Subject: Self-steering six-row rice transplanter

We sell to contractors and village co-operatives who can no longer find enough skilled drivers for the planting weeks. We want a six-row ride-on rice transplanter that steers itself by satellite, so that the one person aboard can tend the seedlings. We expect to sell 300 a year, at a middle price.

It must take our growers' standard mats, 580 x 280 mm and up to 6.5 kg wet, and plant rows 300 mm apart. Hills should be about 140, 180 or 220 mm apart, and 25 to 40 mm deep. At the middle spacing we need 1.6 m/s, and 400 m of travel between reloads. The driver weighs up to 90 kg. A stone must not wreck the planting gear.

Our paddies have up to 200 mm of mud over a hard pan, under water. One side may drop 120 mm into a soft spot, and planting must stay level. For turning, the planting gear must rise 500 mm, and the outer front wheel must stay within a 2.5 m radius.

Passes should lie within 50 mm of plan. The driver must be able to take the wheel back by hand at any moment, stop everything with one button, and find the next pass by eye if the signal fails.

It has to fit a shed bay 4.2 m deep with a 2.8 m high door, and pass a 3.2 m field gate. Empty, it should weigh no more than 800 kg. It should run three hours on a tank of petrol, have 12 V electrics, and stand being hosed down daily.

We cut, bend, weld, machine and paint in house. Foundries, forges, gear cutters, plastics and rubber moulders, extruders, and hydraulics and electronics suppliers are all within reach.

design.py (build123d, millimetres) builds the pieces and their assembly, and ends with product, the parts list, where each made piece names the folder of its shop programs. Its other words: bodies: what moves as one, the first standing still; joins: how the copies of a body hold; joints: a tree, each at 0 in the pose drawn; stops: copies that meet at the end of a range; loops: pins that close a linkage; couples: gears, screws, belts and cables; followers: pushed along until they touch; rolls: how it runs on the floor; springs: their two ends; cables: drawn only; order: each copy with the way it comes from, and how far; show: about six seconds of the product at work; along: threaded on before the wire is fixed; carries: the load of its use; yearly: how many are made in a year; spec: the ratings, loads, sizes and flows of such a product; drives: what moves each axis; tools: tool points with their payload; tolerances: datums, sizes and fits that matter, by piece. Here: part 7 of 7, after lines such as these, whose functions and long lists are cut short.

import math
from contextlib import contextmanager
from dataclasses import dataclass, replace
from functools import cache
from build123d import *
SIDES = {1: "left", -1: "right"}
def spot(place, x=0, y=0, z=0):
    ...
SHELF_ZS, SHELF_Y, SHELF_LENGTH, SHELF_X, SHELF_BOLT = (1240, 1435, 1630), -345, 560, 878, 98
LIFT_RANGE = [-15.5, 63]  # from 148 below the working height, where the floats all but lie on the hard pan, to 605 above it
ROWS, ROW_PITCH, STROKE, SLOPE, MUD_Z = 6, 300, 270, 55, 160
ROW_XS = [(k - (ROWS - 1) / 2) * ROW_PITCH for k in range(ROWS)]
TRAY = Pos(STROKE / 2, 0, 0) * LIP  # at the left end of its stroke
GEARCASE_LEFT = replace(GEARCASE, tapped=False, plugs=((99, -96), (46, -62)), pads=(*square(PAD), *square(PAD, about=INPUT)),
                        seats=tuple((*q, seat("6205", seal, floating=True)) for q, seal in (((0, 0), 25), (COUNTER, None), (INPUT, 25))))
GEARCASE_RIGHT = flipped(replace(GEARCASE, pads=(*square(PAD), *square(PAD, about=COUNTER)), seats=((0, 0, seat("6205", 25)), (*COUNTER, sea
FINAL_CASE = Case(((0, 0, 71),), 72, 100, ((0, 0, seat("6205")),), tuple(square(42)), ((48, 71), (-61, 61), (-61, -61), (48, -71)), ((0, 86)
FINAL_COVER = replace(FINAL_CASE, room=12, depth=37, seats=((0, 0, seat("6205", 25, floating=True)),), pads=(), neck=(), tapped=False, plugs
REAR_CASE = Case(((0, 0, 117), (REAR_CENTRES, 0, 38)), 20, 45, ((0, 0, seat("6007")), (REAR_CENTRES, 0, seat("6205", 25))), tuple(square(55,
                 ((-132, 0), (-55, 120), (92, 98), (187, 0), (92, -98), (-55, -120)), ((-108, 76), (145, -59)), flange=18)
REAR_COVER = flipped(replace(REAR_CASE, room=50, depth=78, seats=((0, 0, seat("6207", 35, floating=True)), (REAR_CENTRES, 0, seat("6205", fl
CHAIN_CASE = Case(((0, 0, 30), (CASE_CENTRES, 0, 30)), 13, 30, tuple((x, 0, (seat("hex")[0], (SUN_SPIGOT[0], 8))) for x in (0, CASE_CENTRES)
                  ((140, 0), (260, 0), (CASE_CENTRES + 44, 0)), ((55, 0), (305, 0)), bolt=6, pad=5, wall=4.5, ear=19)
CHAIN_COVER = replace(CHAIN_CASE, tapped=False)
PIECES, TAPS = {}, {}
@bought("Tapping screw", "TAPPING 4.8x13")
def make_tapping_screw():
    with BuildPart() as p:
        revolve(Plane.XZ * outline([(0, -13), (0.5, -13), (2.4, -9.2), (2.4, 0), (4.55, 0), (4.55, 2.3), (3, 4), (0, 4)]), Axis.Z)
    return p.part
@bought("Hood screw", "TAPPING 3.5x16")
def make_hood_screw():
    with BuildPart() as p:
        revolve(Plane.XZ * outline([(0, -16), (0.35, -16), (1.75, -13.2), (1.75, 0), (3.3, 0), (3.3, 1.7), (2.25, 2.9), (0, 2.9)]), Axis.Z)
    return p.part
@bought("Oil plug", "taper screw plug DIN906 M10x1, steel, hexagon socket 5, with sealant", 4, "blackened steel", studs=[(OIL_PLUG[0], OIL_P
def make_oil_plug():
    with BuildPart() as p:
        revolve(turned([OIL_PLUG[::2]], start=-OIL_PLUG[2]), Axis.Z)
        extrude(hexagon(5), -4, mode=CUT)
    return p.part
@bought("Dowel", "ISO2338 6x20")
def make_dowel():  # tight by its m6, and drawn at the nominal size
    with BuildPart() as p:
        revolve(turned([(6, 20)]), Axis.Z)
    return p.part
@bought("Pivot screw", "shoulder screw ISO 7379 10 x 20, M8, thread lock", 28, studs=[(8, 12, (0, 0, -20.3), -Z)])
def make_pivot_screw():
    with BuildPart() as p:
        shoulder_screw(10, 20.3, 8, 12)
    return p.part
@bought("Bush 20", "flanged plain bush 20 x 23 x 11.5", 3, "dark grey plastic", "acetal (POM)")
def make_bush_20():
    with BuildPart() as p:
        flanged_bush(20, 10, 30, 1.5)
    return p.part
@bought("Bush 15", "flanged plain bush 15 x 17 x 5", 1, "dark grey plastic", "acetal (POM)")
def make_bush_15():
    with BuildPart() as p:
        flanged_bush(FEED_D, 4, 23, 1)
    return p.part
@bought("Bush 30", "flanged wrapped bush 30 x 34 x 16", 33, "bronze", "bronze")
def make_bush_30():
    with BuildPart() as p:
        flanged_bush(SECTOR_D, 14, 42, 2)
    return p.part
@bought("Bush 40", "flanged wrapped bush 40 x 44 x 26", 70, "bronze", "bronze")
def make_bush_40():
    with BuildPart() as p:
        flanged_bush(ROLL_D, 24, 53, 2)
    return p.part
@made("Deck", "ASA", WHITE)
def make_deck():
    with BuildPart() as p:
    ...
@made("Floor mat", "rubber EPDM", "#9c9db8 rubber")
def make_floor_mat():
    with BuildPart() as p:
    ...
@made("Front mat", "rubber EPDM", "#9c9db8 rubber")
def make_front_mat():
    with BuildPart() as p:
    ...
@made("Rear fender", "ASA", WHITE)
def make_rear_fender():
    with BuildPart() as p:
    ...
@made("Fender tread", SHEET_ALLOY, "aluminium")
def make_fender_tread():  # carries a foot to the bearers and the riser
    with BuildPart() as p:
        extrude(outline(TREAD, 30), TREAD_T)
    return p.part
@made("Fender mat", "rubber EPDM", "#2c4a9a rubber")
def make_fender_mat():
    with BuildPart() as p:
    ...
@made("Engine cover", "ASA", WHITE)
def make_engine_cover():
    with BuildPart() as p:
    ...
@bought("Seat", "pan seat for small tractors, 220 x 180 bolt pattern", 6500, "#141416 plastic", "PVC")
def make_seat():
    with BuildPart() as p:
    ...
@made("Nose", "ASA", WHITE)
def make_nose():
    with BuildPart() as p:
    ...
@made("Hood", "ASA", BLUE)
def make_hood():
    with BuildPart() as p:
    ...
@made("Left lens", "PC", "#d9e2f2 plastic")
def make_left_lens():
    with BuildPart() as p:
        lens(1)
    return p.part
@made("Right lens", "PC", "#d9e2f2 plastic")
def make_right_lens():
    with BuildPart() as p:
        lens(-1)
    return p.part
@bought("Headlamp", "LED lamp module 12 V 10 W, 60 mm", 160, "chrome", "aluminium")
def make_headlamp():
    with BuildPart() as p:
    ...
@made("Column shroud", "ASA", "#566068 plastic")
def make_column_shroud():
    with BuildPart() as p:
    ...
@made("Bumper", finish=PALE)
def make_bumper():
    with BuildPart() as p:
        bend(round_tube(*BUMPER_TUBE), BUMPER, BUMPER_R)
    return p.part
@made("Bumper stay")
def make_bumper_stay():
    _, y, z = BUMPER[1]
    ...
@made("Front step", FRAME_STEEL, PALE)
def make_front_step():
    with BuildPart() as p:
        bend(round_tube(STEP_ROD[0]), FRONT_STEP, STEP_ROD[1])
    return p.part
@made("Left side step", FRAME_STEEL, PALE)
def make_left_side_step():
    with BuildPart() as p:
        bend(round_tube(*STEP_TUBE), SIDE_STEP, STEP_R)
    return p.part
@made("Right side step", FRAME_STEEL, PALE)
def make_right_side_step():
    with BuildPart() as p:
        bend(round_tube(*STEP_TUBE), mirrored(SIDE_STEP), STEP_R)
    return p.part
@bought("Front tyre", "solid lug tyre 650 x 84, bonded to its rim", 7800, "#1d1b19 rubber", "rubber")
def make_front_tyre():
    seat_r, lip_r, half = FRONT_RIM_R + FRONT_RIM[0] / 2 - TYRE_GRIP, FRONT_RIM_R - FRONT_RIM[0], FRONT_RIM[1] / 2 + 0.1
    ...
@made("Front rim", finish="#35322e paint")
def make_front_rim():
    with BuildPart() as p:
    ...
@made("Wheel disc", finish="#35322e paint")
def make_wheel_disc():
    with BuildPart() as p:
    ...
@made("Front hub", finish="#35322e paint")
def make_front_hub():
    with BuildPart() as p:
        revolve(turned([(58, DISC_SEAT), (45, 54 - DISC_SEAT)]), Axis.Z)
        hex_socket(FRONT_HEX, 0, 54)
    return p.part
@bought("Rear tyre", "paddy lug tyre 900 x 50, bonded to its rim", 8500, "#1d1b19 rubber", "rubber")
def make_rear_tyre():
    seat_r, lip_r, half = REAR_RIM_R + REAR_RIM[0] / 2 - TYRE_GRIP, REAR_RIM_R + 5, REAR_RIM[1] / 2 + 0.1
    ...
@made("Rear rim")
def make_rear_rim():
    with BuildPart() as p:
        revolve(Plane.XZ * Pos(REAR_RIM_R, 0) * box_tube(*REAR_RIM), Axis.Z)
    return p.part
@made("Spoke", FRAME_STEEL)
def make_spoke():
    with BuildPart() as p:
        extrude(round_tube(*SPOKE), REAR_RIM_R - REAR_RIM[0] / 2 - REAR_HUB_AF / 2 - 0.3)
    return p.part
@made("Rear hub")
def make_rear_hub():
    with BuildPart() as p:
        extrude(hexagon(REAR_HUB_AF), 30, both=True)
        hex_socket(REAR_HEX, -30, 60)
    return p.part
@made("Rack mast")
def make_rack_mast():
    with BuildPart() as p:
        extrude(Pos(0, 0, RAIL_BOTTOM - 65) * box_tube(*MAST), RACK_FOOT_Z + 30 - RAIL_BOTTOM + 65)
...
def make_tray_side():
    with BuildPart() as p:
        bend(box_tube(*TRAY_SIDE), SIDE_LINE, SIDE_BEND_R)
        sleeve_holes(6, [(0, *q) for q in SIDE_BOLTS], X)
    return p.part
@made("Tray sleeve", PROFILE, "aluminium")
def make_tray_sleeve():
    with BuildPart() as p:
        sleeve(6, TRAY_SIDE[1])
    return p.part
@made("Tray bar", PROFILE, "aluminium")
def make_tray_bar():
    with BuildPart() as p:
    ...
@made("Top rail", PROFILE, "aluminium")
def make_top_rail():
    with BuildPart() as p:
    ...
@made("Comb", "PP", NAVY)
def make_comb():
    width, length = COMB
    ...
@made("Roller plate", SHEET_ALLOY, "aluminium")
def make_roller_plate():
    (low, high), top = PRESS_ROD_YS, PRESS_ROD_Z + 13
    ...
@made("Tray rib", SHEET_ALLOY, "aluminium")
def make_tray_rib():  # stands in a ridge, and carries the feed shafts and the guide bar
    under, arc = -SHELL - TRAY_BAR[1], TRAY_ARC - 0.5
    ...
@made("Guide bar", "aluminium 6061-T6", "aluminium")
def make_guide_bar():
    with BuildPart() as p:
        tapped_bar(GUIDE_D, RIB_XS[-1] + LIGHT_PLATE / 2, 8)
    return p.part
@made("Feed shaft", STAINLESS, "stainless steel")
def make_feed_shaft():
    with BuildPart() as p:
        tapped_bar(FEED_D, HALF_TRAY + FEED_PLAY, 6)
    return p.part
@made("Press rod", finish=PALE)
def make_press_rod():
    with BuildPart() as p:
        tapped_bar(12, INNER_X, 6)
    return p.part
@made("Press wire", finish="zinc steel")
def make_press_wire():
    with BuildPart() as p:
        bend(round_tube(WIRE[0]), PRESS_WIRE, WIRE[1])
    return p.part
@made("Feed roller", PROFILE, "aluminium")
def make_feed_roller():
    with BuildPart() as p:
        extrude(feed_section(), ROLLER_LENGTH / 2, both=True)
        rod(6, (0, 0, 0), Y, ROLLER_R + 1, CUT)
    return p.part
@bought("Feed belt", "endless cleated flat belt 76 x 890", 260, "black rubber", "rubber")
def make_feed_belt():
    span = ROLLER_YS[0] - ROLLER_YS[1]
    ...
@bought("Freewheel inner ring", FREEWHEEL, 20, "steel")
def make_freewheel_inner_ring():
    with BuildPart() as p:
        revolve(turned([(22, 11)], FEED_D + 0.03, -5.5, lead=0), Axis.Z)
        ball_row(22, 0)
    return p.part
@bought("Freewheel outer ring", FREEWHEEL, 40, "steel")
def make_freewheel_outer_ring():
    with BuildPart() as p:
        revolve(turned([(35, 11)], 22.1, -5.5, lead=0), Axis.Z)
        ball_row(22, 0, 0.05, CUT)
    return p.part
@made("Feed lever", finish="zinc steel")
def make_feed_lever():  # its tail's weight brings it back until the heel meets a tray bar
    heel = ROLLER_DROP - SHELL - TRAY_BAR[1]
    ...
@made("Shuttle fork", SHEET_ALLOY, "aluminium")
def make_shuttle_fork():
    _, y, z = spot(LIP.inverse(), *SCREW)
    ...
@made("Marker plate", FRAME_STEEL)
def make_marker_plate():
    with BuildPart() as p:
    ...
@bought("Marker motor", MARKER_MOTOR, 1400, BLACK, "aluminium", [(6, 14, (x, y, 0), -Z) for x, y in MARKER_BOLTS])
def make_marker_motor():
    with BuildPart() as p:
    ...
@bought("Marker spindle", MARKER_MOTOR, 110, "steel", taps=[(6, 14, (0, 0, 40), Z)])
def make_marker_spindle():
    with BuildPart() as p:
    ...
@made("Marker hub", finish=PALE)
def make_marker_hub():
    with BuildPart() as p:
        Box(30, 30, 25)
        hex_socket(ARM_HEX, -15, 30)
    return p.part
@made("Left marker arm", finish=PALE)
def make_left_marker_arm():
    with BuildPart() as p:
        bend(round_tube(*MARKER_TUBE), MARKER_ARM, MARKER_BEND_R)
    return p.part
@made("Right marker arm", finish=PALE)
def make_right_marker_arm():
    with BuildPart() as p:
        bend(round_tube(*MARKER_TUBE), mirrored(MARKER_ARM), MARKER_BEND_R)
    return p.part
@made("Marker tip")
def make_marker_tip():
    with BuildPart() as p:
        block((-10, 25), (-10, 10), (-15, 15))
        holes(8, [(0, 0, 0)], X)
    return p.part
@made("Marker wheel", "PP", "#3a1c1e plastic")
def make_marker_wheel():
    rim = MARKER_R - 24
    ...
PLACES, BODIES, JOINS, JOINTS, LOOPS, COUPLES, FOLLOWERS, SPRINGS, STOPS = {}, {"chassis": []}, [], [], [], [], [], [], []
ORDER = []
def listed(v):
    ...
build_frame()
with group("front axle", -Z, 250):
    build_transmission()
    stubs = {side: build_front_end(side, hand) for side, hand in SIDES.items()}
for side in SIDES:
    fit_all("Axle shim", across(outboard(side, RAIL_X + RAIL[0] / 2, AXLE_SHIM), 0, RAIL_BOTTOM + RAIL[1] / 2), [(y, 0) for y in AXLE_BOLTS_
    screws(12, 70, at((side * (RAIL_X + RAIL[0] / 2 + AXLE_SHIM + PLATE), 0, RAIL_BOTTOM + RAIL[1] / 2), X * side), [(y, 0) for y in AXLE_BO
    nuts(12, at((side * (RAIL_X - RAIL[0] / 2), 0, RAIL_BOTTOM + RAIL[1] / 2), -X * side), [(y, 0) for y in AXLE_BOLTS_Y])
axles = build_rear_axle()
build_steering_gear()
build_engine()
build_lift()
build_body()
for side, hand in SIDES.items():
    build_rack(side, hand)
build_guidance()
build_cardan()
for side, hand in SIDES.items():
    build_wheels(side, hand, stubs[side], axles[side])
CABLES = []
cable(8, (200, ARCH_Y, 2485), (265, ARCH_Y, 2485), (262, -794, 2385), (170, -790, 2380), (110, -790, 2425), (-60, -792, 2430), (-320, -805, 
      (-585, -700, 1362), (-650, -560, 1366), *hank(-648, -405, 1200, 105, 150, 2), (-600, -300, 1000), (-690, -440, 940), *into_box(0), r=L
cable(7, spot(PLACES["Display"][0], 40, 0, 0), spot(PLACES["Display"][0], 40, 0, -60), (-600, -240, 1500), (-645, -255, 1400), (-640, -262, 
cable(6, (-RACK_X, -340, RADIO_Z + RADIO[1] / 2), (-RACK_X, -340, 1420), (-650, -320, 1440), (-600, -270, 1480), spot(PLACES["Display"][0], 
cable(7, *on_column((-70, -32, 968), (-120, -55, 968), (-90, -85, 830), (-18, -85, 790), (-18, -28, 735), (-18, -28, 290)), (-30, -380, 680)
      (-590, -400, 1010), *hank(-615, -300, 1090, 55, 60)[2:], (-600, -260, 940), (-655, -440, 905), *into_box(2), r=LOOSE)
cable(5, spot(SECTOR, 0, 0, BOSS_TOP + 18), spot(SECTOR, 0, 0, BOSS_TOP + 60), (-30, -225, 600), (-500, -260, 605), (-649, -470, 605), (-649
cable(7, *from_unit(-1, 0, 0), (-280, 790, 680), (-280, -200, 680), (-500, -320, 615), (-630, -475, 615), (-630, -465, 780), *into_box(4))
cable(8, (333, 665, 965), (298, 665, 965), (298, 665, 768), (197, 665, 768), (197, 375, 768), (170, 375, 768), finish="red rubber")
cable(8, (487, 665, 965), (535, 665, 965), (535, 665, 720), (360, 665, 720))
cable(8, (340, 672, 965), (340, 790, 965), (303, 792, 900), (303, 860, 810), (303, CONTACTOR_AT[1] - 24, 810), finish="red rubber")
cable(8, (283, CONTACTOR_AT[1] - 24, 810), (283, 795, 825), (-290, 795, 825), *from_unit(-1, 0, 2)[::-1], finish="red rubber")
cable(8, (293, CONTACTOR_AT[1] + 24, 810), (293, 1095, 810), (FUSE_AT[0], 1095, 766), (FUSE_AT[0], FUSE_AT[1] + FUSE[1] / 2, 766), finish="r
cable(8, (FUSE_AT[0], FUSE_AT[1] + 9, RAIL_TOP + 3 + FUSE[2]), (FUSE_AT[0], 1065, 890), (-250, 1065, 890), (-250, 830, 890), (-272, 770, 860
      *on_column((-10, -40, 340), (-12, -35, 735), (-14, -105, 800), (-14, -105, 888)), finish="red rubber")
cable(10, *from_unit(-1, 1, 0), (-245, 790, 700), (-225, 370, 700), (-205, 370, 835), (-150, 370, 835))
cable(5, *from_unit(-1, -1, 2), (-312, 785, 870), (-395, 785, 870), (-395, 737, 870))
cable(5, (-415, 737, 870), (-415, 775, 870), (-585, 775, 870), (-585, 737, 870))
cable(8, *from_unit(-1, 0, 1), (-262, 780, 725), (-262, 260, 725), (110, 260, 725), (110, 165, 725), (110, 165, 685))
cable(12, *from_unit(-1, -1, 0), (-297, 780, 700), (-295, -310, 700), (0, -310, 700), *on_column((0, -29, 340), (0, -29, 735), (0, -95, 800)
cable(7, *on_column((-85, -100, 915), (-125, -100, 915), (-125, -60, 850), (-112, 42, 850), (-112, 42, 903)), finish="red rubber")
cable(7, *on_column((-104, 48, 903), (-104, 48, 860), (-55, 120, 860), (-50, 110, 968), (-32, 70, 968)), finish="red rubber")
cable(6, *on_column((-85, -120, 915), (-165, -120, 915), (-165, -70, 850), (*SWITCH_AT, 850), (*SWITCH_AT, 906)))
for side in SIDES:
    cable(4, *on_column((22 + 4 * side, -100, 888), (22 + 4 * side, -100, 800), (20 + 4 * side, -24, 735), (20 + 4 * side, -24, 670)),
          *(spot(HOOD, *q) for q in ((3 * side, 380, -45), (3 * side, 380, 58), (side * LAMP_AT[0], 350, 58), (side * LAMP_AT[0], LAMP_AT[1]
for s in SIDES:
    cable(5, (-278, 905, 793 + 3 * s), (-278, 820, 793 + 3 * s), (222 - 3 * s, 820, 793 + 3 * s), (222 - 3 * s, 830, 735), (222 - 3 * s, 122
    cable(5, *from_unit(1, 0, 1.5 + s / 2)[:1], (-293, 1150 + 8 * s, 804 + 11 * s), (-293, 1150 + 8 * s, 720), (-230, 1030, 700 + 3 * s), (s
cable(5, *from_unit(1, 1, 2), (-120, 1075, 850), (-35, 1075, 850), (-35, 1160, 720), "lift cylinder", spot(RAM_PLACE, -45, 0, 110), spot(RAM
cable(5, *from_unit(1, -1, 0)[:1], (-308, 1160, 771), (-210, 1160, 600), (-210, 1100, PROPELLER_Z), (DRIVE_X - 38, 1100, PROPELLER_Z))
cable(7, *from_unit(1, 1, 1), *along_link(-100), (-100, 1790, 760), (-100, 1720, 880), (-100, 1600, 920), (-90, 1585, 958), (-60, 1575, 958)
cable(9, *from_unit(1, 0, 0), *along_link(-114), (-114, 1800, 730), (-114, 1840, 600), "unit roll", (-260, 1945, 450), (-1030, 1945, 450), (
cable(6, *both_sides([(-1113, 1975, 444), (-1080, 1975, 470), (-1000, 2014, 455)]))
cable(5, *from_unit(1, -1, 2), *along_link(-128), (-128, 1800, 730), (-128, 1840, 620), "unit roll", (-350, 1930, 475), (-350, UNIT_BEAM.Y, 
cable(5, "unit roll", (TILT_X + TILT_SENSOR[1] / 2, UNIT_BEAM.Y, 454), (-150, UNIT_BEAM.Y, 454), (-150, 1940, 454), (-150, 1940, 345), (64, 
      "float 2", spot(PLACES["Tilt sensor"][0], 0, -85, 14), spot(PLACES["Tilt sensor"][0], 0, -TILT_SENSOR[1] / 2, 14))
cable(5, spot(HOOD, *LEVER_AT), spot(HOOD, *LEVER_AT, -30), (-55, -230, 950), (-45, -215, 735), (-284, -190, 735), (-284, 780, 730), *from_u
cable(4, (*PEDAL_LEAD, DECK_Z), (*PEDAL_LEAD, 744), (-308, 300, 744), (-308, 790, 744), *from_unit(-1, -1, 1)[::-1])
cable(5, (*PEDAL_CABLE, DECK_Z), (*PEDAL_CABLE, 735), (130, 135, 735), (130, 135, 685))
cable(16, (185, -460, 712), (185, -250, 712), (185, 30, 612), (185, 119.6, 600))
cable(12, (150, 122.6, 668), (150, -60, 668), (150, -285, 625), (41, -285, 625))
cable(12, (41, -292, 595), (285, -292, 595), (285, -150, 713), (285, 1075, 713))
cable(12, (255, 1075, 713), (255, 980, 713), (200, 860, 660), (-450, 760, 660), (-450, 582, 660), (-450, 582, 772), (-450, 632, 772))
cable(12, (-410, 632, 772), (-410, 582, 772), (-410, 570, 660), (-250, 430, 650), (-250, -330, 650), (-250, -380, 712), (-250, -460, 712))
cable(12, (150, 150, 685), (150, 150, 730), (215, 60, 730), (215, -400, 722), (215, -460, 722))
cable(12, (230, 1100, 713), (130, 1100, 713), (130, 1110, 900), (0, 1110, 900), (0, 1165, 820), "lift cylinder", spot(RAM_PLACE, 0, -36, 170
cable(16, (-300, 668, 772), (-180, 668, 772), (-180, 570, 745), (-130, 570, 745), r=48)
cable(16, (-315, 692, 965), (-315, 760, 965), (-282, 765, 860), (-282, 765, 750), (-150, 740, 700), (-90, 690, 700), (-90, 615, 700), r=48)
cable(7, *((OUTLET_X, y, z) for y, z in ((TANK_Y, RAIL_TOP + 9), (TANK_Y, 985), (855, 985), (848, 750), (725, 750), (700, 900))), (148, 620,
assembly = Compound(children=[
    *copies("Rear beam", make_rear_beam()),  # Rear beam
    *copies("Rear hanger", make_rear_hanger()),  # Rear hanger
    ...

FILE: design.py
DOWELLED = {"Left gearcase": GEARCASE_LEFT, "Right gearcase": GEARCASE_RIGHT, "Final case": FINAL_CASE, "Final cover": FINAL_COVER,
            "Rear case": REAR_CASE, "Rear cover": REAR_COVER, "Chain case": CHAIN_CASE, "Chain cover": CHAIN_COVER}

product = {
    "name": "Autonomous six-row rice transplanter",
    "yearly": 300,

    "pieces": PIECES,
    "bodies": BODIES,
    "joins": JOINS,
    "joints": JOINTS,
    "stops": STOPS,
    "loops": LOOPS,
    "couples": COUPLES,
    "followers": FOLLOWERS,
    "springs": SPRINGS,
    "rolls": {"along": [0, -1, 0], "driven_by": "left rear wheel",
              "wheels": [[f"{hand} {end} wheel", f"{end.title()} tyre-{k}"] for end in ("front", "rear") for k, hand in enumerate(SIDES.values(), 1)]},
    "drives": [
        {"joint": "steering", "by": ["Steering motor-1", "Steering rotor-1"], "rated": 9, "peak": 18, "speed": 480},  # the motor alone; the torque generator below it gives 60
        {"joint": "left rear wheel", "by": ["Hydrostatic unit-1", "Motor shaft-1"], "rated": 600, "peak": 1200, "speed": 234, "brake": True},  # the sum for all four wheels, listed at one; it also drives the planting unit
        {"joint": "lift", "by": ["Lift cylinder-1", "Lift rod-1"], "rated": 2400, "peak": 2700, "speed": 25, "brake": True},  # 160 bar, at the working height
        {"joint": "unit roll", "by": ["Roll actuator-1", "Roll rod-1"], "rated": 400, "peak": 500, "speed": 3.4, "brake": True},
        *({"joint": f"{hand} marker", "by": [f"Marker motor-{k}", f"Marker spindle-{k}"], "rated": 20, "peak": 30, "speed": 48, "brake": True} for k, hand in enumerate(SIDES.values(), 1)),
    ],
    "tools": [{"on": "Tray sheet-4", "at": listed(spot(TRAY, ROW_XS[3], -400, 0)), "payload_kg": 80}],
    # Rails: 12 V, 60 A fuse, from the battery and its 40 A alternator, with the frame as return. The starter's cable leaves the battery's post ahead of that fuse.
    # The key switch has its own 20 A fuse, off the contactor's battery stud; the coil's lead shares its sheath. It feeds the controller's logic, and 2 A to the steering board, which makes 5 V, 0.2 A and 3.3 V, 0.05 A.
    # Steering motor with its encoder, 9 A, 18 A peak: its own driver; 2.5 mm2 from the key switch through the stop button; CAN and enable from the board's J3.
    # Stop button: one contact cuts the steering motor. The other drops the main contactor, which feeds every H-bridge and output and the ignition:
    # the engine stops, the swash plate centres, the brake goes on, the lift valve holds, and the roll actuator and the markers stand on their worms. J3 reads it.
    # Angle sensor: J4. Receiver: J1. Display, and through it the radio modem: J2. Supply: J5. The steering motor passes J3's CAN on through the dash to the machine controller.
    # Machine controller, H-bridges: roll actuator 5 A and marker motors 3.5 A, each with its potentiometer, 1.5 mm2 along the upper link.
    # Its outputs: displacement forward and back 1.5 A, raise and lower 1.7 A, planting clutch 2.5 A, two side clutches 2.5 A (the inner one opens past 30 degrees of lock), two fans 5 A, ignition, starter relay, lamps.
    # Its inputs: planting lever, speed lever, pedal switch, lift position and speed encoder; on its CAN the two tilt sensors, the governor and the guidance, which can slow and stop the machine.
    # The pedal's cable pulls the neutral valve, which vents the servo and the brake: the drive comes off and the brake goes on, without the controller.
    "cables": CABLES,
    "order": ORDER,
    "show": [
        {"move": {"shuttle": -STROKE / 2, "left rear wheel": 226.7, "engine": 3600, "lift": 0, "unit roll": 0}, "seconds": 3, "steady": True},
        {"move": {"left marker": 90, "lift": LIFT_RANGE[1], "unit roll": 0, "mat feed": -30}, "seconds": 1.2},
        {"move": {"steering": 480, "lift": LIFT_RANGE[1], "unit roll": 6}, "seconds": 1},
        {"move": {"steering": 0, "unit roll": 0, "lift": 0, "right marker": -90}, "seconds": 1.4},
    ],
    "tolerances": {name: {"features": [{"at": [x, y, 5], "position": 0.036} for x, y in case.dowels]} for name, case in DOWELLED.items()},
    "carries": [{"on": ["Seat-1"], "newtons": 900}, {"on": ["Floor mat-1"], "newtons": 900}, {"on": [f"Tray sheet-{k + 1}" for k in range(ROWS)], "newtons": 800},
                {"on": [f"Shelf-{k + 1}" for k in range(2 * len(SHELF_ZS))], "newtons": 400}],
    "spec": {"grams": 680000, "volts": 12},
}
